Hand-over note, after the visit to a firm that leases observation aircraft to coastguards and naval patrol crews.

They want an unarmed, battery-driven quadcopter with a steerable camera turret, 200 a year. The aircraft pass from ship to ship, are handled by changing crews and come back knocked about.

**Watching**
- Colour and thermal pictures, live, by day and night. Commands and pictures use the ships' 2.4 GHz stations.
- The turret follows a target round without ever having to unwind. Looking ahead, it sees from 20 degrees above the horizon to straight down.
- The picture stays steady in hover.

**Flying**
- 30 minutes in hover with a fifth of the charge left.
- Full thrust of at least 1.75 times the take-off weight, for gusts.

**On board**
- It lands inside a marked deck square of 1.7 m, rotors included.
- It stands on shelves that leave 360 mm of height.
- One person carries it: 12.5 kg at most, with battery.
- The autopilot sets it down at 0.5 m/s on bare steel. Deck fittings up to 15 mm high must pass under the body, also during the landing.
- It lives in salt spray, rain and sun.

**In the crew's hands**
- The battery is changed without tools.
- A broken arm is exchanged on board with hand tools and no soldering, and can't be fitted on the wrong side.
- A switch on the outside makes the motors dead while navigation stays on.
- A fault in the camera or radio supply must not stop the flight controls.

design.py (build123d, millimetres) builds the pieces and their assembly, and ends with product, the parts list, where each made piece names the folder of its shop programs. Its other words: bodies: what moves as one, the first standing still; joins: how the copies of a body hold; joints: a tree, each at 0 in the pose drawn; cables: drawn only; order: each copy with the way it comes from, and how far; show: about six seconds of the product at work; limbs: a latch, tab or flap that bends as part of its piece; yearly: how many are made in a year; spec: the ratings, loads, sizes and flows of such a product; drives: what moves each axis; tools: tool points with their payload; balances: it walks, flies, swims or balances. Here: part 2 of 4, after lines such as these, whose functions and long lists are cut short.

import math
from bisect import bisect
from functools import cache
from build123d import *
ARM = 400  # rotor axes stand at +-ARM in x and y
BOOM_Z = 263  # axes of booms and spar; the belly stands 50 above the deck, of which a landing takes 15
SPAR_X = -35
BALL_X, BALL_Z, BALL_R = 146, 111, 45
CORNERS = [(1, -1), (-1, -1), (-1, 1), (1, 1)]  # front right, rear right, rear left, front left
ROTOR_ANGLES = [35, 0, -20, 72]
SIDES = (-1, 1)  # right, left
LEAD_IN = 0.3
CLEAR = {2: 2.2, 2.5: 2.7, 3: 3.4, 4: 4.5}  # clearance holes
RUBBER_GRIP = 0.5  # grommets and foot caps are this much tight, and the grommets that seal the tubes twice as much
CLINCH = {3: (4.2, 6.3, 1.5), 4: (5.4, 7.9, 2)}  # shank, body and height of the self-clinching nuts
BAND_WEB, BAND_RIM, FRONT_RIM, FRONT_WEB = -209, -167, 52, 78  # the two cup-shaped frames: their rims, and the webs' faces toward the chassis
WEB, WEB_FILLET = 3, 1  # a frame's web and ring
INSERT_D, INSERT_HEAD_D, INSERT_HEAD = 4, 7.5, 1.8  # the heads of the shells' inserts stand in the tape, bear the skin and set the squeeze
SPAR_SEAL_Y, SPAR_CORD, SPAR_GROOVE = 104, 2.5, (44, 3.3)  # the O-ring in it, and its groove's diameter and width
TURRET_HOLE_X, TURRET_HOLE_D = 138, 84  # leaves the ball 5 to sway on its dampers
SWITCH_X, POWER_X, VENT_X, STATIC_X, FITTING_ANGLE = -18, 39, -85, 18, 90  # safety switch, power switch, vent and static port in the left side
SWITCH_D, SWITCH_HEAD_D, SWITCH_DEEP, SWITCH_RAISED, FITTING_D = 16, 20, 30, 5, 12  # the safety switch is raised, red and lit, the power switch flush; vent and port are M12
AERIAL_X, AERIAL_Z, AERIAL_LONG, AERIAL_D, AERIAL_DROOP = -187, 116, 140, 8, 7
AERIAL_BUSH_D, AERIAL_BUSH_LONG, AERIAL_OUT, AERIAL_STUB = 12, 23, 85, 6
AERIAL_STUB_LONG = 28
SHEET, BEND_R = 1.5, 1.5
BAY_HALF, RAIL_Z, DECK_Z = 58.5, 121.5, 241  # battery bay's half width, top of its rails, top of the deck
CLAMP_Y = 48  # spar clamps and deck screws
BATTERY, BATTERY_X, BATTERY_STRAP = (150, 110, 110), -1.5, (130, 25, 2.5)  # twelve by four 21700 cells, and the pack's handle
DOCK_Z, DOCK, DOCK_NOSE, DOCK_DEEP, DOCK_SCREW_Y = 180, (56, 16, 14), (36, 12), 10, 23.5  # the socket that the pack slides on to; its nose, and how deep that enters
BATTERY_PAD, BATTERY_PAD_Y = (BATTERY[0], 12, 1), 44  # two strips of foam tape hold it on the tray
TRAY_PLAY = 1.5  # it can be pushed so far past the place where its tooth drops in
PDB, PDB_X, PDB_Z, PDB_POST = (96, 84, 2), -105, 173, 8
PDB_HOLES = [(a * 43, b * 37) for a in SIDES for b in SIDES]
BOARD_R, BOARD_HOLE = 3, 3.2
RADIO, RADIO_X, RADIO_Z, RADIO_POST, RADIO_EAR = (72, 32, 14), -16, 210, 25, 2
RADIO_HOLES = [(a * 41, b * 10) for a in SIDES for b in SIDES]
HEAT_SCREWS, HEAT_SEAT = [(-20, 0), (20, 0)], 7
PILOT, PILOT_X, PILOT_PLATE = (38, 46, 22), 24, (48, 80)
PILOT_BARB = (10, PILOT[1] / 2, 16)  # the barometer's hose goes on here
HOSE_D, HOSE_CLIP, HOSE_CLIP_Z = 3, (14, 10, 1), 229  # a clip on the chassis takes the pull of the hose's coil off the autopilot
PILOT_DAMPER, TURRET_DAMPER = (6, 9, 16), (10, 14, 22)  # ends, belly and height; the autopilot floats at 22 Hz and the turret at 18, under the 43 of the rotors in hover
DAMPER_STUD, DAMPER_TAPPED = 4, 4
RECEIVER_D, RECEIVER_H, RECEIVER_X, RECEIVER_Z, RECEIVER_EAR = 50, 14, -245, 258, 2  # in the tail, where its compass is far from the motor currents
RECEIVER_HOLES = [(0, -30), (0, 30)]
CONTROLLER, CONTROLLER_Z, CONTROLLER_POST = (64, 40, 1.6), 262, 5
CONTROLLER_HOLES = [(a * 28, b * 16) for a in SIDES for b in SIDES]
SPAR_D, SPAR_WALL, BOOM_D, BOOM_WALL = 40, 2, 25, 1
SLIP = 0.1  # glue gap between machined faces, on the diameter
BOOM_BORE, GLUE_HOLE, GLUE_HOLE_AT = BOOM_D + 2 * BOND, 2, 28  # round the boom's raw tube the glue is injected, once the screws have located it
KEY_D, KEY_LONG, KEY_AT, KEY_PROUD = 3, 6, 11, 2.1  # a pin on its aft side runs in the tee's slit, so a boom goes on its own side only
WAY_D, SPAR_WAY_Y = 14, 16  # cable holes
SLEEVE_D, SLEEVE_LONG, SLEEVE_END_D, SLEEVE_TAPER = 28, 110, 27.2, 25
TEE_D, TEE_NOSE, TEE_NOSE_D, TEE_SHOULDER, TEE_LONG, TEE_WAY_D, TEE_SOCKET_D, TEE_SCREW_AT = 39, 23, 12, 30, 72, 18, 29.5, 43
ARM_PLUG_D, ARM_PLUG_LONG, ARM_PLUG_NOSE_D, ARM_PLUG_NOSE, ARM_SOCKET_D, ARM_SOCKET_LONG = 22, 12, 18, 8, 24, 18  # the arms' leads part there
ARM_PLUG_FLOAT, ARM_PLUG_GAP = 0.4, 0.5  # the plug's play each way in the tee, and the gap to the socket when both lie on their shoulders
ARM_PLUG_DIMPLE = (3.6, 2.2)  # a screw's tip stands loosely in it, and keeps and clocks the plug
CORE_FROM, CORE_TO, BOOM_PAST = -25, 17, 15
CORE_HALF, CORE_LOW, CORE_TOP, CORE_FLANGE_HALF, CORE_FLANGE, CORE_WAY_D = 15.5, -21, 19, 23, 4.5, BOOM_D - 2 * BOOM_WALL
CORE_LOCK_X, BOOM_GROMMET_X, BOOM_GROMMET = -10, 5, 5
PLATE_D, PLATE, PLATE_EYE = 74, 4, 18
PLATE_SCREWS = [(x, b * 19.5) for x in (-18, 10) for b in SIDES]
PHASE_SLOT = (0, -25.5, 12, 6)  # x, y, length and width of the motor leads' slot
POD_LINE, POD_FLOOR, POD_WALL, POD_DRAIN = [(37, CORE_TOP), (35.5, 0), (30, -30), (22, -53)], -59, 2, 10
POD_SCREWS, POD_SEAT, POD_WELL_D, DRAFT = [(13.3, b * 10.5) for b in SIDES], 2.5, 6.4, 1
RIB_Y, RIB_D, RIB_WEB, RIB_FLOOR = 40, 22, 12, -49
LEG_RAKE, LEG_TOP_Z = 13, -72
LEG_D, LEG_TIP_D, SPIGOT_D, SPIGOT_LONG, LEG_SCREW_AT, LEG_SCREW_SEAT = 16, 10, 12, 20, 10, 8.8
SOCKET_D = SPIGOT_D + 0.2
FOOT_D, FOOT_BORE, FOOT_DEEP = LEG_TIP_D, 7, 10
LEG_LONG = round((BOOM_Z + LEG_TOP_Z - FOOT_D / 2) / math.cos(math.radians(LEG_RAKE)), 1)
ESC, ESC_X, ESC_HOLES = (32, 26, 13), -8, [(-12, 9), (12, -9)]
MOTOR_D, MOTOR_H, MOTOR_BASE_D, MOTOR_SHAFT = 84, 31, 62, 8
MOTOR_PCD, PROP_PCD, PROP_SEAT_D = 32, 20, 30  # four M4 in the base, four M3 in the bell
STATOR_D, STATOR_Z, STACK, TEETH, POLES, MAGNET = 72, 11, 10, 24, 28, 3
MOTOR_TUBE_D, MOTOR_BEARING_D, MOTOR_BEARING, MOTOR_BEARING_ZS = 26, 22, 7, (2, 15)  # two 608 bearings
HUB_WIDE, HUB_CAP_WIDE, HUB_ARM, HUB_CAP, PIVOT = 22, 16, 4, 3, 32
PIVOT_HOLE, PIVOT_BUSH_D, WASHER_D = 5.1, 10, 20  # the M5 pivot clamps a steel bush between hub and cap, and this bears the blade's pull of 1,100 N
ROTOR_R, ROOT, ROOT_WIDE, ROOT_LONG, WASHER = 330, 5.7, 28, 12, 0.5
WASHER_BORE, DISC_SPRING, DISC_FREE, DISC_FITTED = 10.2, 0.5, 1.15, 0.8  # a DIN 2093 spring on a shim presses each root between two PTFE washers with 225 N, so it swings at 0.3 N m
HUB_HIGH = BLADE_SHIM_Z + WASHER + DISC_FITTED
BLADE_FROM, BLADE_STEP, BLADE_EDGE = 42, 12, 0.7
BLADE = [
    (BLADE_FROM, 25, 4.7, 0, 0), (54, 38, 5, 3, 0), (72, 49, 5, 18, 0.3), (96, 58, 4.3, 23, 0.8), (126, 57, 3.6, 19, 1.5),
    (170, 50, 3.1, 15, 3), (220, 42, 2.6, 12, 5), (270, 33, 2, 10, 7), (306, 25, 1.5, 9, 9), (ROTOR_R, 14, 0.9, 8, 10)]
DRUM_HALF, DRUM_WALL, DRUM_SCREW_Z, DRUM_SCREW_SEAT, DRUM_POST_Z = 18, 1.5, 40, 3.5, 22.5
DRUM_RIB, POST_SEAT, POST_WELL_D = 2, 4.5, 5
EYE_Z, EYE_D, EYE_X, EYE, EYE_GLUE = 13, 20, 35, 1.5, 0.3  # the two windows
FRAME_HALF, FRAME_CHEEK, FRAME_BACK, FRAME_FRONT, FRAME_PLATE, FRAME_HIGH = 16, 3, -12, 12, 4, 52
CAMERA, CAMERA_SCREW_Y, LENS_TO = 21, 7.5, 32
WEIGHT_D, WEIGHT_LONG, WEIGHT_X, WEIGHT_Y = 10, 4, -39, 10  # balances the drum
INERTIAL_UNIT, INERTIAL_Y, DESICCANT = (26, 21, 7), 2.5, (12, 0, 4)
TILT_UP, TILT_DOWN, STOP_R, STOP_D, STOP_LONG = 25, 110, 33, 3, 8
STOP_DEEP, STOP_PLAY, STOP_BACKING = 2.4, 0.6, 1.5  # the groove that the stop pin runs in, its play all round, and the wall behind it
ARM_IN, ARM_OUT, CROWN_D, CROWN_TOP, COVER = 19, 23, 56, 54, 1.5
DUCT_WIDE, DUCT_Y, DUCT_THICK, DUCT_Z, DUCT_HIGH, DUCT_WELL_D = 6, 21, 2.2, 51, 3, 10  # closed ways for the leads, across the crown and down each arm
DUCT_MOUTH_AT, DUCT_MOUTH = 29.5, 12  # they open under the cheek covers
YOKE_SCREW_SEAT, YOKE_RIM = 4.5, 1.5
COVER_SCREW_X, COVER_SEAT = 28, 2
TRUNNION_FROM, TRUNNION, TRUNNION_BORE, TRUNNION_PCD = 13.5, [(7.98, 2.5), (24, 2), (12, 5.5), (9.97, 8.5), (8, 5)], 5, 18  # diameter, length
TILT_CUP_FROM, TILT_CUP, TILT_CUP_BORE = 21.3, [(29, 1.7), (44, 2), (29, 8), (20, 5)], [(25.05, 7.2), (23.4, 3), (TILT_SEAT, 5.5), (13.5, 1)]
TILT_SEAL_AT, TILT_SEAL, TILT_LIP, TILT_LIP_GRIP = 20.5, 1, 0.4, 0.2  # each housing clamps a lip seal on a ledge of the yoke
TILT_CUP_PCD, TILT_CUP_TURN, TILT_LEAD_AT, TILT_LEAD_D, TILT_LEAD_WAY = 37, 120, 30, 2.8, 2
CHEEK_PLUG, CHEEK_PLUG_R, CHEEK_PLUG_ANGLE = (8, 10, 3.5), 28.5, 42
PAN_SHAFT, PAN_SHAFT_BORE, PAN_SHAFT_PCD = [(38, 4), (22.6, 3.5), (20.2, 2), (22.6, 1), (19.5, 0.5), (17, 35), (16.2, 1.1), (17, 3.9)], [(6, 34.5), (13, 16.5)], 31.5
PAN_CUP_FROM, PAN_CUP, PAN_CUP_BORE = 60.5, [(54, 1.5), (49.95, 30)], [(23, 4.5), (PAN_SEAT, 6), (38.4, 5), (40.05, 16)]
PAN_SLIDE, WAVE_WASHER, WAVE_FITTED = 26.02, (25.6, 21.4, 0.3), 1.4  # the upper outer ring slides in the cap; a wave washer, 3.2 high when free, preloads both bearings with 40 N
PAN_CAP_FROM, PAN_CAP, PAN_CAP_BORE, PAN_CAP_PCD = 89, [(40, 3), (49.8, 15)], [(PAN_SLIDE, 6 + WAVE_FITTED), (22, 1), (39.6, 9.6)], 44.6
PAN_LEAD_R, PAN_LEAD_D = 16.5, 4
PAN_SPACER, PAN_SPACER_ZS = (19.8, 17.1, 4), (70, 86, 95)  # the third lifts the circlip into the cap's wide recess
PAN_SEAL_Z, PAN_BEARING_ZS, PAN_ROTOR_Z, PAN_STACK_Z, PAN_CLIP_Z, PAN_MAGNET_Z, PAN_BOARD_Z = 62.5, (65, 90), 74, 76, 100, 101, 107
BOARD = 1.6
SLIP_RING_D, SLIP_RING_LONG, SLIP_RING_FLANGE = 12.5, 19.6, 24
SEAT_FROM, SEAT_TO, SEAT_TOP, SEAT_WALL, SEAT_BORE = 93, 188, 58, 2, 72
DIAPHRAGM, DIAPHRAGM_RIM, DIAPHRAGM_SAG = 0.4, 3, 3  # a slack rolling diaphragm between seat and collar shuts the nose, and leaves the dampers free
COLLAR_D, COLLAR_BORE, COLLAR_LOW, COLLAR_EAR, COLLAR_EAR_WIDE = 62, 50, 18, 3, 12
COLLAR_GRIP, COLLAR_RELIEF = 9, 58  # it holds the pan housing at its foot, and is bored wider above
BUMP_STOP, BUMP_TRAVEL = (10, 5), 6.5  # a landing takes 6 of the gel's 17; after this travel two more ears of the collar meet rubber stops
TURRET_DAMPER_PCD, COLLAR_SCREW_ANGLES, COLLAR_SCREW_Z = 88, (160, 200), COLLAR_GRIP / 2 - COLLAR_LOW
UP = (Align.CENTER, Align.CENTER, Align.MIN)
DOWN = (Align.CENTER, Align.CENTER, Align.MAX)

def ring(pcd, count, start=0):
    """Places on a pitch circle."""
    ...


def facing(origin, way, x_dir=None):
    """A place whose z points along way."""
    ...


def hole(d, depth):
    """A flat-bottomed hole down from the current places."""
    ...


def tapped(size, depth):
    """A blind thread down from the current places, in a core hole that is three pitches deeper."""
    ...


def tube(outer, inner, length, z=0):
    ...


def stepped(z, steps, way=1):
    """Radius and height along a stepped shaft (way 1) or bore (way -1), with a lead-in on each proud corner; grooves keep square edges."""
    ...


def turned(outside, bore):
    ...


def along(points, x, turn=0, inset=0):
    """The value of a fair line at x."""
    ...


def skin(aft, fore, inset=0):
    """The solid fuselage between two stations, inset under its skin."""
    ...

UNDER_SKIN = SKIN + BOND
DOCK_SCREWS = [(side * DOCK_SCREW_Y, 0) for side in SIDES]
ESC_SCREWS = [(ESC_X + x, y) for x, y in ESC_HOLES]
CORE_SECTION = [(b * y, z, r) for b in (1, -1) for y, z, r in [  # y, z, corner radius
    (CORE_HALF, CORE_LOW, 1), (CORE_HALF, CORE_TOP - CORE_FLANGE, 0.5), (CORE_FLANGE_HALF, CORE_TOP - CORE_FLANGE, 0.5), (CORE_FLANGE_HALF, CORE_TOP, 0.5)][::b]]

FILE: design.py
def core_section():
    """The extruded profile that the pod cores are cut from."""
    with BuildSketch() as section:
        Polygon(*(corner[:2] for corner in CORE_SECTION), align=None)
        for y, z, r in CORE_SECTION:
            fillet(section.vertices().sort_by_distance((y, z, 0))[0], r)
        Circle(CORE_WAY_D / 2, mode=Mode.SUBTRACT)
    return section.sketch


def make_pod_core():
    with BuildPart() as core:
        with BuildSketch(Plane.YZ.offset(CORE_FROM)):
            add(core_section())
        extrude(amount=CORE_TO - CORE_FROM)
        with Locations(facing((CORE_FROM, 0, 0), (-1, 0, 0))):
            hole(BOOM_BORE, BOOM_PAST - CORE_FROM)
            Cone(BOOM_BORE / 2, BOOM_BORE / 2 + 0.5, 0.5, align=DOWN, mode=Mode.SUBTRACT)
        with Locations(facing((0, CORE_HALF, 0), (0, 1, 0))):
            hole(GLUE_HOLE, CORE_HALF)
        with Locations(*((x, y, CORE_TOP) for x, y in PLATE_SCREWS)):
            hole(CLEAR[3], CORE_FLANGE)
        with Locations(*(facing((x, y, CORE_LOW), (0, 0, -1)) for x, y in POD_SCREWS)):
            tapped(3, 8.5)
        with Locations(*(facing((x, y, CORE_LOW), (0, 0, -1)) for x, y in ESC_SCREWS)):
            tapped(2.5, 6)
        with Locations(facing((CORE_LOCK_X, 0, CORE_LOW), (0, 0, -1))):
            hole(4, -CORE_LOW)
    return core.part


MOTOR_SCREWS, PROP_SCREWS = ring(MOTOR_PCD, 4, 45), ring(PROP_PCD, 4, 45)


def make_motor_plate():
    with BuildPart() as plate:
        with BuildSketch():
            Circle(PLATE_D / 2)
            Circle(PLATE_EYE / 2, mode=Mode.SUBTRACT)
            with Locations(PHASE_SLOT[:2]):
                SlotOverall(*PHASE_SLOT[2:], mode=Mode.SUBTRACT)
            with Locations(*PLATE_SCREWS):
                Circle(3 / 2, mode=Mode.SUBTRACT)
        extrude(amount=PLATE)
        with Locations(*(facing((x, y, 0), (0, 0, -1)) for x, y in MOTOR_SCREWS)):
            CounterSinkHole(CLEAR[4] / 2, 4.5, counter_sink_angle=90)  # for ISO 10642 M4
    return plate.part


def pod_cone(inset):
    with BuildPart() as cone:
        with BuildSketch(Plane.XZ):
            with BuildLine():
                flank = Spline(*((r - inset, z) for r, z in POD_LINE))
                TangentArc(flank @ 1, (POD_LINE[-1][0] - 8, POD_FLOOR + inset), tangent=flank % 1)
                Polyline((POD_LINE[-1][0] - 8, POD_FLOOR + inset), (0, POD_FLOOR + inset), (0, CORE_TOP), flank @ 0)
            make_face()
        revolve()
    return cone.part


def leg_place(side):
    """The leg's shoulder in a pod whose rib is on that side."""
    return Pos(0, side * RIB_Y, LEG_TOP_Z)


def leg_screw_place(side):
    return leg_place(side) * facing((0, side * LEG_SCREW_SEAT, LEG_SCREW_AT), (0, side, 0))


def pod_rib(inset, low):
    """The leg's rib and the channel that ties it to the cone, narrowing downward."""
    with BuildPart() as rib:
        with BuildSketch(Plane.XY.offset(CORE_TOP)):
            with Locations((0, RIB_Y)):
                Circle(RIB_D / 2 - inset)
        extrude(amount=low - CORE_TOP, taper=DRAFT)
        for reach, floor in ((RIB_Y, max(low, POD_FLOOR)), (RIB_Y - SPIGOT_D / 2 - POD_WALL, POD_FLOOR + inset))[:2 if inset else 1]:
            with BuildSketch(Plane.XY.offset(CORE_TOP)):
                Rectangle(RIB_WEB - 2 * inset, reach, align=(Align.CENTER, Align.MIN))
            extrude(amount=floor - CORE_TOP, taper=DRAFT)
    return rib.part


def screw_well(d, top):
    with Locations(*((x, y, top) for x, y in POD_SCREWS)):
        Cone(d / 2 + (top - POD_FLOOR) * math.tan(math.radians(DRAFT)), d / 2, top - POD_FLOOR, align=DOWN, mode=Mode.SUBTRACT)


@cache
def pod_outside():
    with BuildPart() as outside:
        add(pod_cone(0))
        add(pod_rib(0, LEG_TOP_Z))
        screw_well(POD_WELL_D, CORE_LOW - POD_SEAT)
        with Locations(leg_place(1)):
            Cone(SOCKET_D / 2 + 0.1, SOCKET_D / 2 - 0.08, SPIGOT_LONG + 1, align=UP, mode=Mode.SUBTRACT)
            Cone(SOCKET_D / 2 + 0.6, SOCKET_D / 2, 0.6, align=UP, mode=Mode.SUBTRACT)
    return outside.part


@cache
def pod_inside():
    """The rib is open above, and leads the rotor's wash down to the speed controller; it leaves by the drain."""
    with BuildPart() as inside:
        add(pod_cone(POD_WALL))
        add(pod_rib(POD_WALL, RIB_FLOOR))
        screw_well(POD_WELL_D + 3.4, CORE_LOW)
        with Locations(*((x, y, CORE_LOW) for x, y in POD_SCREWS)):
            Cylinder(CLEAR[3] / 2, POD_SEAT, align=DOWN)
        with Locations((0, 0, POD_FLOOR)):
            Cylinder(POD_DRAIN / 2, POD_WALL, align=UP)
        with BuildSketch(Plane.YZ.offset(CORE_FROM)):  # the notch for the boom
            Circle(BOOM_D / 2 + 0.4)
            Polygon((-BOOM_D / 2 - 0.38, -0.7), (BOOM_D / 2 + 0.38, -0.7), (BOOM_D / 2 + 1.5, CORE_TOP), (-BOOM_D / 2 - 1.5, CORE_TOP), align=None)
        extrude(amount=-RIB_Y)
    return inside.part


def leg_screw_way(past):
    with BuildPart() as way:
        with Locations(leg_screw_place(1)):
            Cylinder(CLEAR[3] / 2, LEG_SCREW_SEAT - 5.5, align=DOWN)
            Cylinder(3.3, past, align=UP)
    return way.part


@cache
def make_pod_left():
    with BuildPart() as pod:
        add(pod_outside())
        add([pod_inside(), leg_screw_way(10)], mode=Mode.SUBTRACT)
    return pod.part


def make_pod_right():
    with BuildPart() as pod:
        add(make_pod_left().mirror(Plane.XZ))
    return pod.part


LEG_OUTSIDE = [(FOOT_BORE / 2 - 0.5, -LEG_LONG), (FOOT_BORE / 2, 0.5 - LEG_LONG), (FOOT_BORE / 2, FOOT_DEEP - LEG_LONG), (LEG_TIP_D / 2, FOOT_DEEP - LEG_LONG),
               (LEG_D / 2, -8), (LEG_D / 2, 3)]
RAKED = Rot(0, LEG_RAKE, 0)  # the spigot stands upright on the raked leg
CENTRE_D, CENTRE_DEEP = 3, 1.5


def make_leg():
    with BuildPart() as leg:
        add(turned(LEG_OUTSIDE, [(CENTRE_D / 2, -LEG_LONG), (0, CENTRE_DEEP - LEG_LONG), (0, LEG_OUTSIDE[-1][1])]))
        split(bisect_by=Plane(RAKED), keep=Keep.BOTTOM)
        with Locations(RAKED):
            Cylinder(SPIGOT_D / 2, SPIGOT_LONG, align=UP)
        chamfer(leg.faces().sort_by(Axis.Z)[-1].edges(), 1)
        with Locations(RAKED * facing((0, SPIGOT_D / 2, LEG_SCREW_AT), (0, 1, 0))):
            hole(3, SPIGOT_D)
    return leg.part


def make_foot():
    with BuildPart() as foot:
        Sphere(FOOT_D / 2)
        Cylinder(FOOT_D / 2, FOOT_DEEP, align=UP)
        Cylinder((FOOT_BORE - RUBBER_GRIP) / 2, FOOT_DEEP, align=UP, mode=Mode.SUBTRACT)
    return foot.part


def make_speed_controller():
    """Its heat spreader lies on z = 0; board, transistors and capacitors are potted in its case."""
    with BuildPart() as esc:
        with BuildSketch():
            RectangleRounded(*ESC[:2], 2)
        extrude(amount=-ESC[2])
        with Locations(*ESC_HOLES):
            hole(CLEAR[2.5], 3)
            with Locations((0, 0, -3)):
                hole(6, ESC[2])
    return esc.part


# ================================================================ motors: the parts of a bought outrunner, base on z = 0
MAGNET_IN = STATOR_D + 0.8


def make_motor_base():
    with BuildPart() as base:
        Cylinder(MOTOR_BASE_D / 2, 4, align=UP)
        Cylinder(MOTOR_PCD / 2 + 4, 7.5, align=UP)
        Cylinder(MOTOR_TUBE_D / 2, MOTOR_BEARING_ZS[1] + MOTOR_BEARING, align=UP)
        with Locations((0, 0, MOTOR_H)):
            hole(MOTOR_BEARING_D - 3, MOTOR_H)
            hole(MOTOR_BEARING_D, MOTOR_H - MOTOR_BEARING_ZS[1])
        Cylinder(MOTOR_BEARING_D / 2, MOTOR_BEARING_ZS[0] + MOTOR_BEARING, align=UP, mode=Mode.SUBTRACT)
        with Locations(*MOTOR_SCREWS):
            Cylinder(2, 7, align=UP, mode=Mode.SUBTRACT)
        with BuildSketch():
            with PolarLocations(25, 6, 30):
                SlotOverall(14, 7, rotation=90)
        extrude(amount=4, mode=Mode.SUBTRACT)
    return base.part


def make_motor_stator():
    with BuildPart() as stator:
        with BuildSketch(Plane.XY.offset(STATOR_Z)):
            Circle(STATOR_D / 2 - 13)
            with PolarLocations(STATOR_D / 2 - 8, TEETH):
                Rectangle(14, 2.6)
            with PolarLocations(STATOR_D / 2 - 0.9, TEETH):
                Rectangle(1.4, 7)
            Circle(MOTOR_TUBE_D / 2, mode=Mode.SUBTRACT)
        extrude(amount=STACK)
    return stator.part


def make_motor_windings():
    inner = STATOR_D / 2 - 13
    with BuildPart() as windings:
        for spoke in range(TEETH):
            with BuildSketch(Plane.YZ.rotated((0, 0, 360 * spoke / TEETH)).offset(inner + 0.5)):
                with Locations((0, STATOR_Z + STACK / 2)):
                    Rectangle(5.6, STACK + 5)
                    Rectangle(2.6, STACK, mode=Mode.SUBTRACT)
        extrude(amount=10.5)
        with BuildSketch(Plane.XY.offset(STATOR_Z - 2.2)):
            Circle(inner + 1.5)
            Circle(inner - 1.5, mode=Mode.SUBTRACT)
        extrude(amount=1.8)  # the ring of wire that links the coils
    return windings.part


def make_motor_bell():
    top = MOTOR_H - 3.5
    with BuildPart() as bell:
        tube(MOTOR_D, MAGNET_IN + 2 * MAGNET, top - STATOR_Z + 3, STATOR_Z - 3)
        with Locations((0, 0, top)):
            Cylinder(MOTOR_D / 2, 2.5, align=DOWN)
        chamfer(bell.edges().group_by(Axis.Z)[-1], 1.5)
        with BuildSketch(Plane.XY.offset(top)):
            with PolarLocations(27, 6, 30):
                RectangleRounded(16, 17, 6)
        extrude(amount=-2.5, mode=Mode.SUBTRACT)
        with Locations((0, 0, MOTOR_H)):
            Cylinder(PROP_SEAT_D / 2, 8, align=DOWN)
            Cylinder(5.2, MOTOR_H - MOTOR_BEARING_ZS[1] - MOTOR_BEARING, align=DOWN)
            Cylinder(MOTOR_SHAFT / 2, MOTOR_H - 0.3, align=DOWN)
            Cylinder(MOTOR_SHAFT / 2 - 0.02, 4, align=UP)
            with Locations(*PROP_SCREWS):
                hole(3, 7.5)
        with BuildSketch(Plane.XY.offset(MOTOR_BEARING_ZS[0])):
            Circle(MOTOR_SHAFT / 2)
            Circle(7.6 / 2, mode=Mode.SUBTRACT)
        extrude(amount=-0.9, mode=Mode.SUBTRACT)  # groove for DIN 471 8 x 0.8
    return bell.part


def magnet_ring(outer, inner, length, poles, z=0):
    """A ring of magnets; the gaps between them face the stator."""
    with BuildPart() as magnets:
        tube(max(outer, inner), min(outer, inner), length, z)
        with Locations((0, 0, z)):
            with PolarLocations(inner / 2, poles):
                Box(abs(outer - inner) * 0.6, inner / 50, length, align=UP, mode=Mode.SUBTRACT)
    return magnets.part


def make_motor_magnets():
    return magnet_ring(MAGNET_IN + 2 * MAGNET, MAGNET_IN, STACK + 2, POLES, STATOR_Z - 1)


# ================================================================ rotors
# Blades are paired by their moment about the pivot, and each rotor is balanced on its hub to 5 g mm by dressing the heavier tip.
PIVOTS = [(-PIVOT, 0), (PIVOT, 0)]
BLADE_RADII = range(BLADE_FROM, ROTOR_R + 1, BLADE_STEP)


def hub_outline(wide):
    with BuildSketch() as outline:
        SlotCenterToCenter(2 * PIVOT, wide)
        Circle(PROP_SEAT_D / 2)
        fillet(outline.vertices().filter_by_position(Axis.X, -PROP_SEAT_D / 2 + 1, PROP_SEAT_D / 2 - 1), 6)
    return outline.sketch


def make_hub():
    with BuildPart() as hub:
        extrude(hub_outline(HUB_WIDE), HUB_ARM)
        Cylinder(PROP_SEAT_D / 2, HUB_HIGH, align=UP)
        with Locations((0, 0, HUB_HIGH)):
            hole(MOTOR_SHAFT, HUB_HIGH)
            with Locations(*PROP_SCREWS):
                hole(CLEAR[3], HUB_HIGH)
            with Locations(*PIVOTS):
                hole(PIVOT_HOLE, HUB_HIGH)
    return hub.part


def make_hub_cap():
    with BuildPart() as cap:
        with BuildSketch():
            add(hub_outline(HUB_CAP_WIDE))
            with Locations(*PROP_SCREWS):
                Circle(CLEAR[3] / 2, mode=Mode.SUBTRACT)
            with Locations(*PIVOTS):
                Circle(PIVOT_HOLE / 2, mode=Mode.SUBTRACT)
        extrude(amount=HUB_CAP)
    return cap.part


def make_blade_spring():
    """Bought, and drawn at its free height."""
    with BuildPart() as disc:
        with BuildSketch(Plane.XZ):
            Polygon((WASHER_D / 2, 0), (WASHER_D / 2, DISC_SPRING), (WASHER_BORE / 2, DISC_FREE), (WASHER_BORE / 2, DISC_FREE - DISC_SPRING), align=None)
        revolve()
    return disc.part


def blade_point(radius, share, face=0):
    """A point of the anticlockwise blade, share of the chord behind its leading edge, on its upper (1) or lower (-1) face or on the chord (0)."""
    chord, thick, pitch, rise = (along([(row[0], row[k]) for row in BLADE], radius) for k in (1, 2, 3, 4))
    ahead, pitch = (0.5 - share) * chord, math.radians(pitch)
    camber = 0.25 * min(1, (radius - BLADE_FROM) / 40)
    swell = thick * 2.6 * math.sqrt(share) * (1 - share) * (0.5 + face * camber)
    return Vector(radius - PIVOT, ahead * math.cos(pitch), rise + ahead * math.sin(pitch) + face * (BLADE_EDGE / 2 + swell))


@cache
def make_blade_ccw():
    """Its origin is the pivot, in the middle of the root."""
    shares = (0, 0.04, 0.12, 0.25, 0.42, 0.6, 0.8, 1)
    with BuildPart() as blade:
        sections = []
        for radius in BLADE_RADII:
            upper, lower = (Edge.make_spline([blade_point(radius, s, face) for s in shares], parameters=[s ** 0.7 for s in shares]) for face in (1, -1))
            sections.append(Face(Wire([upper, Edge.make_line(upper @ 1, lower @ 1), lower, Edge.make_line(lower @ 0, upper @ 0)])))
        loft(sections)
        with BuildSketch():
            with Locations((ROOT_LONG / 2 - 3, 0)):
                SlotCenterToCenter(ROOT_LONG - 6, ROOT_WIDE)
        extrude(amount=ROOT / 2, both=True, taper=2)
        Cylinder((PIVOT_BUSH_D + SLIP) / 2, ROOT, mode=Mode.SUBTRACT)
    return blade.part


def make_blade_cw():
    with BuildPart() as blade:
        add(make_blade_ccw().mirror(Plane.XZ))
    return blade.part


# ================================================================ turret
TURRET_DAMPERS, PAN_SHAFT_SCREWS, PAN_CAP_SCREWS = ring(TURRET_DAMPER_PCD, 4, 45), ring(PAN_SHAFT_PCD, 4, 45), ring(PAN_CAP_PCD, 3)
TRUNNION_SCREWS, TILT_CUP_SCREWS = ring(TRUNNION_PCD, 3), ring(TILT_CUP_PCD, 3, 60)
CAMERA_SCREWS = [(b * CAMERA_SCREW_Y, a * EYE_Z) for a in SIDES for b in SIDES]
COLLAR_Z = SEAT_TOP + TURRET_DAMPER[2]
BUMP_STOPS, BUMP_POST_TOP = ring(TURRET_DAMPER_PCD, 2, 90), COLLAR_Z - BUMP_TRAVEL - BUMP_STOP[1]
PILOT_HOLE, TAPPING_CLEAR = 1.6, 2.4  # for 2 mm thread-forming screws


def cheek(side, at=0):
    """A place on the tilt axis: z points out of that side of the ball, x points up."""
    return facing((0, side * at, 0), (0, side, 0), (0, 0, 1))


def make_turret_seat():
    top = BALL_Z + SEAT_TOP
    with BuildPart() as seat:
        add(skin(SEAT_FROM, SEAT_TO, UNDER_SKIN))
        split(bisect_by=Plane.XY.offset(top), keep=Keep.BOTTOM)
        add(skin(SEAT_FROM + SEAT_WALL, SEAT_TO - SEAT_WALL, UNDER_SKIN + SEAT_WALL).split(Plane.XY.offset(top - WEB), Keep.BOTTOM), mode=Mode.SUBTRACT)
        with Locations((TURRET_HOLE_X, 0, top - WEB - 1)):
            hole(TURRET_HOLE_D - 1, SEAT_TOP)
        with BuildPart():  # bosses for the dampers
            with Locations(*((BALL_X + x, y, top) for x, y in TURRET_DAMPERS)):
                Cylinder(4.5, DAMPER_STUD + 2 + SEAT_WALL, align=DOWN)
            add(skin(SEAT_FROM, SEAT_TO, UNDER_SKIN + SEAT_WALL / 2), mode=Mode.INTERSECT)
        with Locations((BALL_X, 0, top)):
            hole(SEAT_BORE, WEB + 1)
            with Locations(*TURRET_DAMPERS):
                hole(INSERT_D, DAMPER_STUD + 2)
            with Locations(*BUMP_STOPS):
                Cylinder(BUMP_STOP[0] / 2, BUMP_POST_TOP - SEAT_TOP, align=UP)
    return seat.part


def collar_outline():
    with BuildSketch() as outline:
        Circle(COLLAR_D / 2)
        for angle in (45, 90, 135):
            SlotCenterToCenter(TURRET_DAMPER_PCD, COLLAR_EAR_WIDE, rotation=angle)
        fillet(outline.vertices().filter_by(lambda v: abs(Vector(v).length - COLLAR_D / 2) < 0.01 and abs(v.Y) > 1), 5.5)
    return outline.sketch


def radial(angle, r, z):
    return Rot(0, 0, angle) * facing((r, 0, z), (1, 0, 0))


def make_turret_collar():
    """Its ears lie on z = 0."""
    with BuildPart() as collar:
        extrude(collar_outline(), COLLAR_EAR)
        Cylinder(COLLAR_D / 2, COLLAR_LOW, align=DOWN)
        with Locations((0, 0, COLLAR_EAR)):
            hole(COLLAR_BORE, COLLAR_EAR + COLLAR_LOW)
            hole(COLLAR_RELIEF, COLLAR_EAR + COLLAR_LOW - COLLAR_GRIP)
            with Locations(*TURRET_DAMPERS):
                hole(CLEAR[3], COLLAR_EAR)
        with Locations((0, 0, -COLLAR_LOW)):
            Cone(COLLAR_BORE / 2 + 0.5, COLLAR_BORE / 2, 0.5, align=UP, mode=Mode.SUBTRACT)
        with Locations(*(radial(angle, COLLAR_D / 2, COLLAR_SCREW_Z) for angle in COLLAR_SCREW_ANGLES)):
            hole(CLEAR[3], (COLLAR_D - COLLAR_BORE) / 2 + 1)
    return collar.part


PAN_CUP_TOP = PAN_CUP_FROM + sum(length for _, length in PAN_CUP)


def make_pan_housing():
    with BuildPart() as housing:
        add(turned(stepped(PAN_CUP_FROM, PAN_CUP), stepped(PAN_CUP_FROM, PAN_CUP_BORE, -1)))
        with Locations(*((x, y, PAN_CUP_TOP) for x, y in PAN_CAP_SCREWS)):
            tapped(2, 5)
        with Locations(*(radial(angle, PAN_CUP[1][0] / 2, COLLAR_Z + COLLAR_SCREW_Z) for angle in COLLAR_SCREW_ANGLES)):
            tapped(3, 7.5)
    return housing.part


def make_pan_cap():
    with BuildPart() as cap:
        add(turned(stepped(PAN_CAP_FROM, PAN_CAP), stepped(PAN_CAP_FROM, PAN_CAP_BORE, -1)))
        with Locations((0, 0, PAN_BOARD_Z)):
            with Locations(*PAN_CAP_SCREWS):
                hole(CLEAR[2], PAN_BOARD_Z - PAN_CUP_TOP)
            with Locations((-PAN_LEAD_R, 0)):
                hole(PAN_LEAD_D, PAN_BOARD_Z - PAN_CAP_FROM)
    return cap.part


def make_pan_shaft():
    with BuildPart() as shaft:
        add(turned(stepped(CROWN_TOP, PAN_SHAFT), stepped(CROWN_TOP, PAN_SHAFT_BORE, -1)))
        with Locations(*((x, y, CROWN_TOP + PAN_SHAFT[0][1]) for x, y in PAN_SHAFT_SCREWS)):
            hole(2.5, PAN_SHAFT[0][1])
    return shaft.part


def make_pan_spacer():
    with BuildPart() as spacer:
        tube(*PAN_SPACER)
    return spacer.part


def make_yoke():
    with BuildPart() as yoke:
        Sphere(BALL_R)
        Cylinder(CROWN_D / 2, CROWN_TOP, align=UP)
        Box(2 * CROWN_TOP, 2 * ARM_OUT, 2 * CROWN_TOP, mode=Mode.INTERSECT)
        with BuildPart(mode=Mode.SUBTRACT):  # the drum's room
            Sphere(BALL_R + 1)
            Box(2 * CROWN_TOP, 2 * ARM_IN, 2 * CROWN_TOP, mode=Mode.INTERSECT)
        tube(PAN_SHAFT[0][0] + 4, PAN_SHAFT[0][0] + 0.3, YOKE_RIM, CROWN_TOP)  # centres the shaft's flange
        with BuildSketch(Plane.YZ):
            for way, corner, mode in ((1, 2, Mode.ADD), (-1, 4, Mode.SUBTRACT)):
                RectangleRounded(2 * DUCT_Y + way * DUCT_THICK, 2 * DUCT_Z + way * DUCT_HIGH, corner, mode=mode)
            split(bisect_by=Plane.ZX.offset(DUCT_MOUTH_AT))
        extrude(amount=DUCT_WIDE / 2, both=True, mode=Mode.SUBTRACT)
        with Locations((0, 0, CROWN_TOP)):
            hole(DUCT_WELL_D, CROWN_TOP - DUCT_Z + DUCT_HIGH / 2)
        with Locations(*((x, y, CROWN_TOP - YOKE_SCREW_SEAT) for x, y in PAN_SHAFT_SCREWS)):
            hole(5.2, BALL_R / 2)
            Cylinder(2.9 / 2, YOKE_SCREW_SEAT, align=UP, mode=Mode.SUBTRACT)
        for side in SIDES:
            with Locations(cheek(side, ARM_OUT)):
                hole(TILT_CUP[0][0] + 0.2, ARM_OUT - TILT_SEAL_AT)
                hole(TRUNNION[1][0] + 1, ARM_OUT - ARM_IN)
                with Locations(*TILT_CUP_SCREWS, (0, -COVER_SCREW_X), (0, COVER_SCREW_X)):
                    hole(PILOT_HOLE, ARM_OUT - ARM_IN)
                with Locations((DUCT_MOUTH_AT, 0)):
                    Box(DUCT_MOUTH, DUCT_MOUTH, ARM_OUT - DUCT_Y + DUCT_THICK / 2, align=DOWN, mode=Mode.SUBTRACT)
        with Locations(cheek(-1, ARM_OUT) * Pos(-STOP_R, 0)):
            hole(STOP_D + SLIP, ARM_OUT - ARM_IN)
    return yoke.part


def make_cheek_cover():
    with BuildPart() as cover:
        Sphere(BALL_R)
        Sphere(BALL_R - COVER, mode=Mode.SUBTRACT)
        with Locations((0, -COVER_SCREW_X, ARM_OUT), (0, COVER_SCREW_X, ARM_OUT)):
            Cylinder(3.8, BALL_R - ARM_OUT, align=UP)  # the bosses run into the dome all round, so the screws' wells are shut off from the inside
        Sphere(BALL_R, mode=Mode.INTERSECT)
        split(bisect_by=Plane.XY.offset(ARM_OUT))
        with Locations((0, -COVER_SCREW_X, ARM_OUT + COVER_SEAT), (0, COVER_SCREW_X, ARM_OUT + COVER_SEAT)):
            hole(TAPPING_CLEAR, COVER_SEAT)
            Cylinder(2.5, BALL_R, align=UP, mode=Mode.SUBTRACT)
    return cover.part


def make_tilt_housing():
    flange = TILT_CUP_FROM + TILT_CUP[0][1] + TILT_CUP[1][1]
    with BuildPart() as housing:
        add(turned(stepped(TILT_CUP_FROM, TILT_CUP), stepped(TILT_CUP_FROM, TILT_CUP_BORE, -1)))
        with Locations(*((x, y, flange) for x, y in TILT_CUP_SCREWS)):
            hole(TAPPING_CLEAR, TILT_CUP[1][1])
        with Locations(radial(0, TILT_CUP[2][0] / 2, TILT_LEAD_AT)):
            hole(TILT_LEAD_D, 5)
    return housing.part


def make_trunnion():
    with BuildPart() as trunnion:
        add(turned(stepped(TRUNNION_FROM, TRUNNION), stepped(TRUNNION_FROM, [(TRUNNION_BORE, sum(length for _, length in TRUNNION))], -1)))
        with Locations(*((x, y, DRUM_HALF) for x, y in TRUNNION_SCREWS)):
            hole(CLEAR[2], TRUNNION[1][1])
    return trunnion.part


def make_camera_frame():
    with BuildPart() as frame:
        with Locations((FRAME_BACK, 0, 0)):
            Box(FRAME_FRONT - FRAME_BACK, 2 * FRAME_HALF, FRAME_HIGH, align=(Align.MIN, Align.CENTER, Align.CENTER))
        with Locations((FRAME_BACK + FRAME_PLATE, 0, 0)):
            Box(FRAME_HIGH, 2 * (FRAME_HALF - FRAME_CHEEK), FRAME_HIGH, align=(Align.MIN, Align.CENTER, Align.CENTER), mode=Mode.SUBTRACT)
        for side in SIDES:
            with Locations(cheek(side, FRAME_HALF)):
                hole(round(TRUNNION[0][0]), FRAME_CHEEK)
                with Locations(*TRUNNION_SCREWS):
                    tapped(2, FRAME_CHEEK + 1)
        with Locations(facing((FRAME_BACK + FRAME_PLATE, 0, 0), (1, 0, 0), (0, 1, 0))):
            hole(8, FRAME_PLATE)
            with Locations(*CAMERA_SCREWS):
                hole(CLEAR[2], FRAME_PLATE)
            with Locations((0, -DRUM_POST_Z), (0, DRUM_POST_Z)):
                hole(2.5, FRAME_PLATE)
    return frame.part

def drum(inset):
    with BuildPart() as band:
        Sphere(BALL_R - inset, rotation=(90, 0, 0))
        Box(2 * BALL_R, 2 * (DRUM_HALF - inset) + 0.1 * inset, 2 * BALL_R, mode=Mode.INTERSECT)
        if inset:
            fillet([edge for face in band.faces().filter_by(Plane.XZ) for edge in face.edges()], 1)
    return band.part


DRUM_EYE = TRUNNION[1][0] + 0.6  # round each trunnion's flange


def stop_groove():
    with BuildPart() as groove:
        with BuildSketch(Plane.XZ.offset(DRUM_HALF)):
            with BuildLine() as track:
                CenterArc((0, 0), STOP_R, -90 - TILT_UP, TILT_UP + TILT_DOWN)
            SlotArc(track.wire(), STOP_D + 2 * STOP_PLAY)
        extrude(amount=-STOP_DEEP)
    return groove.part


def rim_slots(wide, x=0):
    """The outline of the bosses or seats of the two screws that join the halves, open outward."""
    with BuildSketch(Plane.YZ.offset(x)) as slots:
        for a in SIDES:
            SlotCenterPoint((0, a * BALL_R), (0, a * DRUM_SCREW_Z), wide)
    return slots.sketch


def drum_half(way):
    """The front (1) or rear (-1) shell of the camera drum; its right wall is thicker at the rim, where the tilt stop runs."""
    with BuildPart() as half:
        add(drum(0))
        add(drum(DRUM_WALL), mode=Mode.SUBTRACT)
        Cylinder(DRUM_EYE / 2, 2 * BALL_R, rotation=(90, 0, 0), mode=Mode.SUBTRACT)
        with BuildSketch(Plane.XZ.offset(DRUM_HALF)):
            Circle(BALL_R)
            Circle(STOP_R - STOP_D / 2 - STOP_PLAY - STOP_BACKING, mode=Mode.SUBTRACT)
        extrude(amount=-STOP_DEEP - STOP_BACKING)
        if way < 0:  # between the ribs it stays thin
            with BuildPart(mode=Mode.SUBTRACT):
                add(drum(DRUM_WALL))
                Box(2 * BALL_R, 2 * BALL_R, 2 * DRUM_POST_Z, mode=Mode.INTERSECT)
        split(bisect_by=Plane((0, 0, 0), z_dir=(way, 0, 0)))
        extrude(rim_slots(8), BALL_R, dir=(way, 0, 0))
    return half.part


EYES = [facing((EYE_X, 0, a * EYE_Z), (1, 0, 0)) for a in SIDES]
BALL_THREADS = [facing((0, 0, a * DRUM_SCREW_Z), (-1, 0, 0)) for a in SIDES]
BALL_SCREWS = [place * Pos(0, 0, DRUM_SCREW_SEAT) for place in BALL_THREADS]
POST_SCREWS = [facing((FRAME_BACK - POST_SEAT, 0, a * DRUM_POST_Z), (-1, 0, 0)) for a in SIDES]


def ball_front_blank():
    with BuildPart() as front:
        add(drum_half(1))
        with Locations(*(eye * Pos(0, 0, -DRUM_WALL) for eye in EYES)):
            Cylinder(EYE_D / 2 + EYE_GLUE + DRUM_WALL, BALL_R, align=UP)
        with Locations((EYE_X - DRUM_WALL, 0, 0)):  # a web joins the two
            Box(BALL_R, EYE_D / 2, EYE_Z, align=(Align.MIN, Align.CENTER, Align.CENTER))
        add(drum(0), mode=Mode.INTERSECT)
        with Locations(*EYES):
            hole(EYE_D - 2, DRUM_WALL)
            Cylinder(EYE_D / 2 + EYE_GLUE, BALL_R, align=UP, mode=Mode.SUBTRACT)
    return front.part


def make_ball_front():
    with BuildPart() as front:
        add(ball_front_blank())
        add(stop_groove(), mode=Mode.SUBTRACT)
        with Locations(*BALL_THREADS):
            tapped(2, 8)
    return front.part


def ball_rear_blank():
    with BuildPart() as rear:
        add(drum_half(-1))
        with Locations(*(facing((FRAME_BACK, 0, a * DRUM_POST_Z), (-1, 0, 0), (0, 1, 0)) for a in SIDES)):
            Box(2 * DRUM_HALF, DRUM_RIB, BALL_R, align=UP)
            Cylinder(4, BALL_R, align=UP)
        with Locations(facing((WEIGHT_X + WEIGHT_LONG / 2, WEIGHT_Y, 0), (-1, 0, 0))):
            Cylinder(WEIGHT_D / 2 + EYE_GLUE + DRUM_WALL, BALL_R, align=UP)
            Cylinder(WEIGHT_D / 2 + EYE_GLUE, WEIGHT_LONG / 2, align=UP, mode=Mode.SUBTRACT)
        add(drum(0), mode=Mode.INTERSECT)
        extrude(rim_slots(5, -DRUM_SCREW_SEAT), BALL_R, dir=(-1, 0, 0), mode=Mode.SUBTRACT)
    return rear.part


def make_ball_rear():
    with BuildPart() as rear:
        add(ball_rear_blank())
        add(stop_groove(), mode=Mode.SUBTRACT)
        with Locations(*BALL_SCREWS):
            hole(CLEAR[2], DRUM_SCREW_SEAT)
        with Locations(*POST_SCREWS):
            hole(CLEAR[2.5], POST_SEAT)
            Cylinder(POST_WELL_D / 2, BALL_R, align=UP, mode=Mode.SUBTRACT)
    return rear.part


def make_balance_weight():
    with BuildPart() as weight:
        Cylinder(WEIGHT_D / 2, WEIGHT_LONG, align=UP)
        chamfer(weight.edges().filter_by(GeomType.CIRCLE), LEAD_IN)
    return weight.part


# ================================================================ circuit boards
def rectangular_board(size, holes):
    with BuildPart() as board:
        with BuildSketch():
            RectangleRounded(*size[:2], BOARD_R)
            with Locations(*holes):
                Circle(BOARD_HOLE / 2, mode=Mode.SUBTRACT)
        extrude(amount=size[2])
    return board.part


def make_distribution_board():
    return rectangular_board(PDB, PDB_HOLES)


def make_turret_controller():
    return rectangular_board(CONTROLLER, CONTROLLER_HOLES)


PAN_BOARD, TILT_BOARD = (PAN_CAP[1][0], SLIP_RING_D + 0.3), (24.9, 11)  # outside and inside diameters
PAN_BOARD_HOLES = [*((x, y, CLEAR[2]) for x, y in PAN_CAP_SCREWS), (-PAN_LEAD_R, 0, PAN_LEAD_D)]
PAN_PLUG_R = 20.5


def make_pan_encoder():
    with BuildPart() as board:
        tube(*PAN_BOARD, BOARD)
        for x, y, d in PAN_BOARD_HOLES:
            with Locations((x, y, BOARD)):
                hole(d, BOARD)
    return board.part


def make_tilt_encoder():
    with BuildPart() as board:
        tube(*TILT_BOARD, BOARD)
    return board.part


# ================================================================ bought units
BATTERY_Z = RAIL_Z + SHEET + BATTERY_PAD[2]


def make_battery():
    with BuildPart() as pack:
        Box(*BATTERY, align=UP)
        fillet(pack.edges().filter_by(Axis.X), 6)
        chamfer(pack.faces().sort_by(Axis.X)[-1].edges(), 3)
        with Locations((0, 0, BATTERY[2])):
            Box(*BATTERY_STRAP, align=UP)
            Box(BATTERY_STRAP[0] - 30, BATTERY_STRAP[1], 1, align=UP, mode=Mode.SUBTRACT)
        with BuildSketch(Plane.YZ.offset(BATTERY[0] / 2)):  # its contacts lie deep in this recess
            with Locations((0, DOCK_Z - BATTERY_Z)):
                RectangleRounded(DOCK_NOSE[0] + 0.4, DOCK_NOSE[1] + 0.4, 2.2)
        extrude(amount=-DOCK_DEEP - TRAY_PLAY - 0.5, mode=Mode.SUBTRACT)
    return pack.part


def make_battery_socket():
    """Its flange lies on z = 0; the tapered nose floats in it by 1 each way."""
    with BuildPart() as socket:
        Box(*DOCK, align=UP)
        with BuildSketch():
            RectangleRounded(*DOCK_NOSE, 2)
        extrude(amount=BATTERY_X + BATTERY[0] / 2 - DOCK_DEEP - FRONT_WEB - WEB)
        chamfer(socket.faces().sort_by(Axis.Z)[0].edges(), 1.5)
        with Locations(*DOCK_SCREWS):
            Cylinder(3 / 2, 6, align=UP, mode=Mode.SUBTRACT)
    return socket.part


def make_arm_plug():
    """It floats on a shoulder in the tee and finds the socket by its chamfer and its pointed key; its face is z = 0."""
    with BuildPart() as plug:
        Cylinder(ARM_PLUG_D / 2, ARM_PLUG_LONG, align=DOWN)
        Cylinder(ARM_PLUG_NOSE_D / 2, ARM_PLUG_NOSE, align=UP)
        chamfer(plug.edges().group_by(Axis.Z)[-1], 1)
        with BuildSketch(Plane.XZ.offset(-ARM_PLUG_NOSE_D / 2)) as key:
            Rectangle(3, ARM_PLUG_NOSE - 1, align=(Align.CENTER, Align.MIN))
            chamfer(key.vertices().group_by(Axis.Y)[-1], 1)
        extrude(amount=1, both=True)
        with Locations(facing((ARM_PLUG_D / 2, 0, -ARM_PLUG_LONG / 2), (1, 0, 0))):
            hole(*ARM_PLUG_DIMPLE)
    return plug.part


def make_arm_socket():
    """It is bonded against the ledge in a spar end, whose key clocks it by a groove."""
    with BuildPart() as socket:
        Cylinder(ARM_SOCKET_D / 2, ARM_SOCKET_LONG, align=UP)
        Cylinder(ARM_PLUG_NOSE_D / 2 + 0.1, ARM_PLUG_NOSE + 0.5, align=UP, mode=Mode.SUBTRACT)
        with Locations((0, ARM_PLUG_NOSE_D / 2)):
            Box(3.4, 2.4, ARM_PLUG_NOSE, align=UP, mode=Mode.SUBTRACT)
        with Locations((-ARM_SOCKET_D / 2, 0, KEY_AT - ARM_PLUG_GAP - KEY_D / 2 - SLIP)):
            Box(KEY_D, KEY_D + SLIP, ARM_SOCKET_LONG, align=UP, mode=Mode.SUBTRACT)
    return socket.part


def foam_strip(size):
    with BuildPart() as strip:
        Box(*size, align=UP)
    return strip.part


def make_autopilot():
    with BuildPart() as case:
        with BuildSketch():
            RectangleRounded(*PILOT[:2], 4)
        extrude(amount=PILOT[2])
        chamfer(case.edges().group_by(Axis.Z)[-1], 2)
        with Locations((0, -PILOT[1] / 2, 8), (0, PILOT[1] / 2, 8)):
            with GridLocations(10, 0, 3, 1):
                Box(8, 4, 5, mode=Mode.SUBTRACT)  # keyed sockets
        with Locations(facing(PILOT_BARB, (0, 1, 0))):
            Cylinder(1, 5, align=UP)
    return case.part


def make_radio():
    with BuildPart() as radio:
        Box(*RADIO, align=UP)
        with BuildSketch():
            RectangleRounded(RADIO[0] + 20, RADIO[1], 3)
            with Locations(*RADIO_HOLES):
                Circle(CLEAR[3] / 2, mode=Mode.SUBTRACT)
        extrude(amount=RADIO_EAR)
        with Locations(*((x, y, RADIO[2]) for x, y in HEAT_SCREWS)):
            hole(3, 6.5)
    return radio.part


def make_receiver():
    with BuildPart() as puck:
        Cylinder(RECEIVER_D / 2, RECEIVER_H, align=UP)
        fillet(puck.edges().group_by(Axis.Z)[-1], 5)
        with BuildSketch():
            SlotCenterToCenter(2 * RECEIVER_HOLES[1][1], 10, rotation=90)
            with Locations(*RECEIVER_HOLES):
                Circle(CLEAR[3] / 2, mode=Mode.SUBTRACT)
        extrude(amount=RECEIVER_EAR)
    return puck.part


def make_aerial():
    """Its bulkhead stub points to -z, and the whip to +x."""
    with BuildPart() as aerial:
        Cylinder(AERIAL_STUB / 2, AERIAL_STUB_LONG, align=DOWN)
        Cylinder(6.5, 15, align=UP)
        fillet(aerial.edges().group_by(Axis.Z)[-1], 3)
        with BuildSketch(Plane.XY.offset(8)) as whip:
            Polygon((0, 0), (AERIAL_LONG, 0), (AERIAL_LONG, AERIAL_D / 2 - 0.5), (50, AERIAL_D / 2), (44, 5.5), (0, 5.5), align=None)
            fillet(whip.vertices().group_by(Axis.X)[-1].sort_by(Axis.Y)[-1], 2.5)
        revolve(axis=Axis((0, 0, 8), (1, 0, 0)))
    return aerial.part


def make_switch(button):
    with BuildPart() as switch:
        Cylinder(SWITCH_HEAD_D / 2, 1.5, align=UP)
        chamfer(switch.edges().group_by(Axis.Z)[-1], 0.8)
        Cylinder(SWITCH_D / 2 - 2, button, align=UP)
        Cylinder(SWITCH_D / 2, 12, align=DOWN)
        Cylinder(SWITCH_D / 2 - 1, SWITCH_DEEP - 5, align=DOWN)
        with Locations((0, 0, 5 - SWITCH_DEEP)):
            with GridLocations(3, 5, 3, 2):
                Box(0.5, 2.2, 5, align=DOWN)
    return switch.part


def make_hose_clip():
    """The hose runs along y."""
    with BuildPart() as clip:
        Box(*HOSE_CLIP, align=UP)
        with BuildSketch(Plane.XZ):
            with Locations((0, HOSE_CLIP[2] + HOSE_D / 2)):
                Circle(HOSE_D / 2 + 0.8)
                Circle(HOSE_D / 2, mode=Mode.SUBTRACT)
                Rectangle(HOSE_D - 1, HOSE_D, align=(Align.CENTER, Align.MIN), mode=Mode.SUBTRACT)
        extrude(amount=HOSE_CLIP[1] / 2, both=True)
    return clip.part


def make_vent():
    with BuildPart() as vent:
        Cylinder(FITTING_D / 2, 10, align=DOWN)
        Cylinder(8.5, 5, align=UP)
        chamfer(vent.edges().group_by(Axis.Z)[-1], 1.5)
        hole(6, 10)
    return vent.part


def make_static_port():
    with BuildPart() as port:
        Cylinder(FITTING_D / 2, 10, align=DOWN)
        Cylinder(8.5, 1.5, align=UP)
        chamfer(port.edges().group_by(Axis.Z)[-1], 1)
        Cylinder(1, 15, align=DOWN)
        Cylinder(0.5, 30, mode=Mode.SUBTRACT)
    return port.part


def make_damper(d, belly, high):
    """A barrel of gel between a stud and a tapped insert."""
    with BuildPart() as damper:
        with BuildSketch(Plane.XZ):
            with BuildLine():
                ThreePointArc((d / 2, 1), (belly / 2, high / 2), (d / 2, high - 1))
                Polyline((d / 2, high - 1), (d / 2, high), (0, high), (0, 0), (d / 2, 0), (d / 2, 1))
            make_face()
        revolve()
        Cylinder(3 / 2, DAMPER_STUD, align=DOWN)
        with Locations((0, 0, high)):
            hole(3, DAMPER_TAPPED)
    return damper.part


def make_turret_stop():
    with BuildPart() as stop:
        Cone(BUMP_STOP[0] / 2 - 0.8, BUMP_STOP[0] / 2, BUMP_STOP[1], align=DOWN)
    return stop.part


def camera(body, lens_d):
    """Its back lies on z = 0."""
    with BuildPart() as core:
        Box(CAMERA, CAMERA, body, align=UP)
        Cylinder(lens_d / 2, LENS_TO - FRAME_BACK - FRAME_PLATE, align=UP)
        with Locations((-CAMERA_SCREW_Y, 0), (CAMERA_SCREW_Y, 0)):
            Cylinder(1, 5, align=UP, mode=Mode.SUBTRACT)
    return core.part


def grommet(outside, way, length):
    """A rubber lining for a cable hole, without its lips, simplified; outside and way are each a length and a width."""
    with BuildPart() as lining:
        with BuildSketch():
            for (long, wide), mode in ((outside, Mode.ADD), (way, Mode.SUBTRACT)):
                if long > wide:
                    SlotOverall(long, wide, mode=mode)
                else:
                    Circle(wide / 2, mode=mode)
        extrude(amount=length)
    return lining.part


def make_inertial_unit():
    with BuildPart() as unit:
        Box(*INERTIAL_UNIT, align=UP)
    return unit.part


def make_cheek_plug():
    """Plug and socket, mated; the leads leave along y."""
    with BuildPart() as plug:
        Box(*CHEEK_PLUG, align=UP)
        with Locations((0, 0, CHEEK_PLUG[2])):
            Box(CHEEK_PLUG[0], 0.4, 0.4, align=DOWN, mode=Mode.SUBTRACT)
    return plug.part


def make_tilt_seal():
    shaft = TRUNNION[2][0]
    with BuildPart() as seal:
        tube(TILT_CUP[0][0], shaft + 5, TILT_SEAL)
        tube(TILT_CUP[0][0], shaft - TILT_LIP_GRIP, TILT_LIP, TILT_SEAL - TILT_LIP)
    return seal.part


def make_turret_gasket():
    """One rim lies on the seat (z = 0) and one under the collar; the roll hangs between them."""
    inner, outer, top = COLLAR_D / 2 - DIAPHRAGM, SEAT_BORE / 2 - DIAPHRAGM, TURRET_DAMPER[2] - COLLAR_LOW
    with BuildPart() as diaphragm:
        with BuildSketch(Plane.XZ):
            with Locations(((inner + outer) / 2, top)):
                SlotCenterToCenter(2 * (top + DIAPHRAGM_SAG), outer - inner, rotation=90)
                SlotCenterToCenter(2 * (top + DIAPHRAGM_SAG), outer - inner - 2 * DIAPHRAGM, rotation=90, mode=Mode.SUBTRACT)
            with Locations((inner + DIAPHRAGM, DIAPHRAGM), (0, top)):
                Rectangle(SEAT_BORE, SEAT_BORE, align=Align.MIN, mode=Mode.SUBTRACT)
            with Locations((inner + DIAPHRAGM, top)):
                Rectangle(DIAPHRAGM_RIM, DIAPHRAGM, align=Align.MAX)
            with Locations((outer - DIAPHRAGM, 0)):
                Rectangle(DIAPHRAGM_RIM + DIAPHRAGM, DIAPHRAGM, align=Align.MIN)
        revolve()
    return diaphragm.part


def make_shell_insert():
    """Its head's face is z = 0."""
    with BuildPart() as insert:
        tube(INSERT_HEAD_D, 3, INSERT_HEAD, -INSERT_HEAD)
        tube(INSERT_D, 3, WEB, -INSERT_HEAD - WEB)
    return insert.part


def plain(outer, inner, length, z=0):
    """A bought ring or disc."""
    with BuildPart() as piece:
        with Locations((0, 0, z)):
            Cylinder(outer / 2, length, align=UP)
            if inner:
                Cylinder(inner / 2, length, align=UP, mode=Mode.SUBTRACT)
    return piece.part


def end_windings(outer, inner, stack, high):
    """The coil ends on both faces of a frameless stator."""
    with BuildPart() as windings:
        for z in (-high, stack):
            tube(outer, inner, high, z)
        with Locations((0, 0, -high), (0, 0, stack + high)):
            with PolarLocations((outer + inner) / 4, 12, 15):
                Box(outer - inner, 0.7, high * 1.5, mode=Mode.SUBTRACT)
    return windings.part


def make_slip_ring_case():
    with BuildPart() as case:
        Cylinder(SLIP_RING_D / 2, SLIP_RING_LONG, align=DOWN)
        Cylinder(SLIP_RING_FLANGE / 2, 1.5, align=UP)
        with Locations((0, 0, 8 - SLIP_RING_LONG)):
            hole(5, 8)
    return case.part


def make_slip_ring_rotor():
    with BuildPart() as rotor:
        Cylinder(4.9 / 2, 8, align=UP)
        with Locations((0, 0, -0.1)):
            Cylinder(PAN_SHAFT_BORE[0][0] / 2 - 0.05, 6, align=DOWN)
        Cylinder(4.9 / 2, 1, align=DOWN)
    return rotor.part


def circlip(groove, thick, wide):
    with BuildPart() as clip:
        with BuildSketch():
            with Locations((0, 0.2 * wide)):
                Circle(groove / 2 + 0.8 * wide)
            with Locations((0, -groove / 2)):
                RectangleRounded(4 * wide, 3 * wide, 0.4 * wide)
                Rectangle(1.2 * wide, 4 * wide, mode=Mode.SUBTRACT)
            Circle(groove / 2, mode=Mode.SUBTRACT)
        extrude(amount=thick)
    return clip.part


def make_wave_washer():
    """Three waves, at its working height."""
    (outer, inner, thick), turns = WAVE_WASHER, [math.radians(angle) for angle in range(0, 360, 10)]
    wave = (WAVE_FITTED - thick) / 2
    rims = [Edge.make_spline([(d / 2 * math.cos(a), d / 2 * math.sin(a), wave + wave * math.cos(3 * a)) for a in turns], periodic=True) for d in (inner, outer)]
    with BuildPart() as washer:
        extrude(Face.make_surface_from_curves(*rims), amount=thick, dir=(0, 0, 1))
    return washer.part


def make_spar_seal():
    with BuildPart() as seal:
        Torus((SPAR_D + SPAR_CORD) / 2, SPAR_CORD / 2)
    return seal.part


HEADS = {  # diameter, height, key
    "ISO4762": {2: (3.8, 2, 1.5), 2.5: (4.5, 2.5, 2), 3: (5.5, 3, 2.5), 4: (7, 4, 3)},
    "ISO7380": {3: (5.7, 1.65, 2), 4: (7.6, 2.2, 2.5), 5: (9.5, 2.75, 3)}, "TAPPING": {2: (3.8, 1.6, 1.3)}, "ISO10642": {4: (8.96, 2.48, 2.5)}, "ISO4026": {4: (4, 0, 2)},
    "CAPTIVE": {3: (11, 7, 2.5)}}  # without its ferrule, spring and knurl


@cache
def screw(name):
    """A standard screw by its name, such as ISO4762 M3x10."""
    kind, size = name.split()
    d, length = map(float, size.strip("M").split("x"))
    head, high, key = HEADS[kind][d]
    with BuildPart() as piece:
        Cylinder(d / 2, length, align=DOWN)
        chamfer(piece.edges().group_by(Axis.Z)[0], 0.12 * d)
        if kind == "ISO10642":
            Cone(d / 2, head / 2, high, align=DOWN)
        elif high:
            Cylinder(head / 2, high, align=UP)
            fillet(piece.edges().group_by(Axis.Z)[-1], high * (0.1 if kind in ("ISO4762", "CAPTIVE") else 0.7))
        with BuildSketch(piece.faces().sort_by(Axis.Z)[-1]):
            RegularPolygon(key / 2, 6, major_radius=False)
        extrude(amount=-0.35 * d, mode=Mode.SUBTRACT)
    return piece.part


@cache
def nut(d, flats, high, collar=0):
    with BuildPart() as piece:
        with BuildSketch():
            RegularPolygon(flats / 2, 6, major_radius=False)
        extrude(amount=high)
        Cylinder(flats / 2 - 0.2, high + collar, align=UP)
        Cylinder(d / 2, high + collar, align=UP, mode=Mode.SUBTRACT)
    return piece.part


PANEL_NUTS = {"Aerial": (AERIAL_STUB, 0.75, 8, 2, 0.5), "Switch": (SWITCH_D, 1, 19, 2.5, 2.4), "Vent": (FITTING_D, 1.5, 15, 2.8, 2.3)}  # thread, pitch, flats, height, grams


def panel_nut(name):
    d, _, flats, high, _ = PANEL_NUTS[name]
    return nut(d, flats, high)


@cache
def clinch_nut(d):
    shank, body, high = CLINCH[d]
    with BuildPart() as piece:
        tube(body, d, high)
        tube(shank, d, 0.9, -0.9)
    return piece.part


# ================================================================ where things stand
PODS = [Pos(a * ARM, b * ARM, BOOM_Z) * Rot(0, 0, 0 if a > 0 else 180) for a, b in CORNERS]
HANDS = [a * b for a, b in CORNERS]  # -1: rib on the pod's right, rotor anticlockwise; 1: left, clockwise
MOTORS = [pod * Pos(0, 0, CORE_TOP + PLATE) for pod in PODS]
ROTORS = [Pos(motor.position) * Rot(0, 0, angle) for motor, angle in zip(MOTORS, ROTOR_ANGLES)]
HUBS = [rotor * Pos(0, 0, MOTOR_H) for rotor in ROTORS]
BLADES = [[hub * Rot(0, 0, turn) * Pos(PIVOT, 0, 0) for turn in (0, 180)] for hub in HUBS]
LEGS = [pod * leg_place(hand) * RAKED.inverse() for pod, hand in zip(PODS, HANDS)]
TEES = [facing((SPAR_X, side * ARM, BOOM_Z), (0, -side, 0), (1, 0, 0)) for side in SIDES]
SPAR_ENDS = [tee * Pos(0, 0, TEE_SHOULDER) for tee in TEES]
BOOMS = [Pos(0, side * ARM, BOOM_Z) * Rot(90 + 90 * side, 0, 0) for side in SIDES]
TUBE_WAYS = [*(facing((SPAR_X - SPAR_D / 2, side * SPAR_WAY_Y, BOOM_Z), (1, 0, 0), (0, 0, 1)) for side in SIDES),
             *(facing((SPAR_X, side * (ARM - SLEEVE_D / 2), BOOM_Z), (0, side, 0), (0, 0, 1)) for side in SIDES)]
CLAMPS = [Pos(SPAR_X, side * CLAMP_Y, BOOM_Z) for side in SIDES]
PDB_PLACE = facing((PDB_X, BAY_HALF + PDB_POST, PDB_Z), (0, 1, 0), (-1, 0, 0))
RADIO_PLACE = facing((RADIO_X, -BAY_HALF - RADIO_POST, RADIO_Z), (0, -1, 0), (1, 0, 0))
PILOT_PLACE = Pos(PILOT_X, 0, DECK_Z + PILOT_DAMPER[2])
RECEIVER_PLACE = Pos(RECEIVER_X, 0, RECEIVER_Z)
HOSE_CLIP_PLACE = facing((STATIC_X, BAY_HALF + SHEET, HOSE_CLIP_Z), (0, 1, 0), (1, 0, 0))
TURRET = Pos(BALL_X, 0, BALL_Z)
CHEEKS = [TURRET * cheek(side) for side in SIDES]  # encoder side, motor side
CUPS = [side * Rot(0, 0, TILT_CUP_TURN) for side in CHEEKS]
CHEEK_PLUGS = [(0, 1), (0, -1), (1, 1)]  # the cheek and the hand of the plugs for encoder, cameras and tilt motor
CAMERAS = [TURRET * facing((FRAME_BACK + FRAME_PLATE, 0, a * EYE_Z), (1, 0, 0), (0, 1, 0)) for a in SIDES]
FLIP = Rot(180, 0, 0)
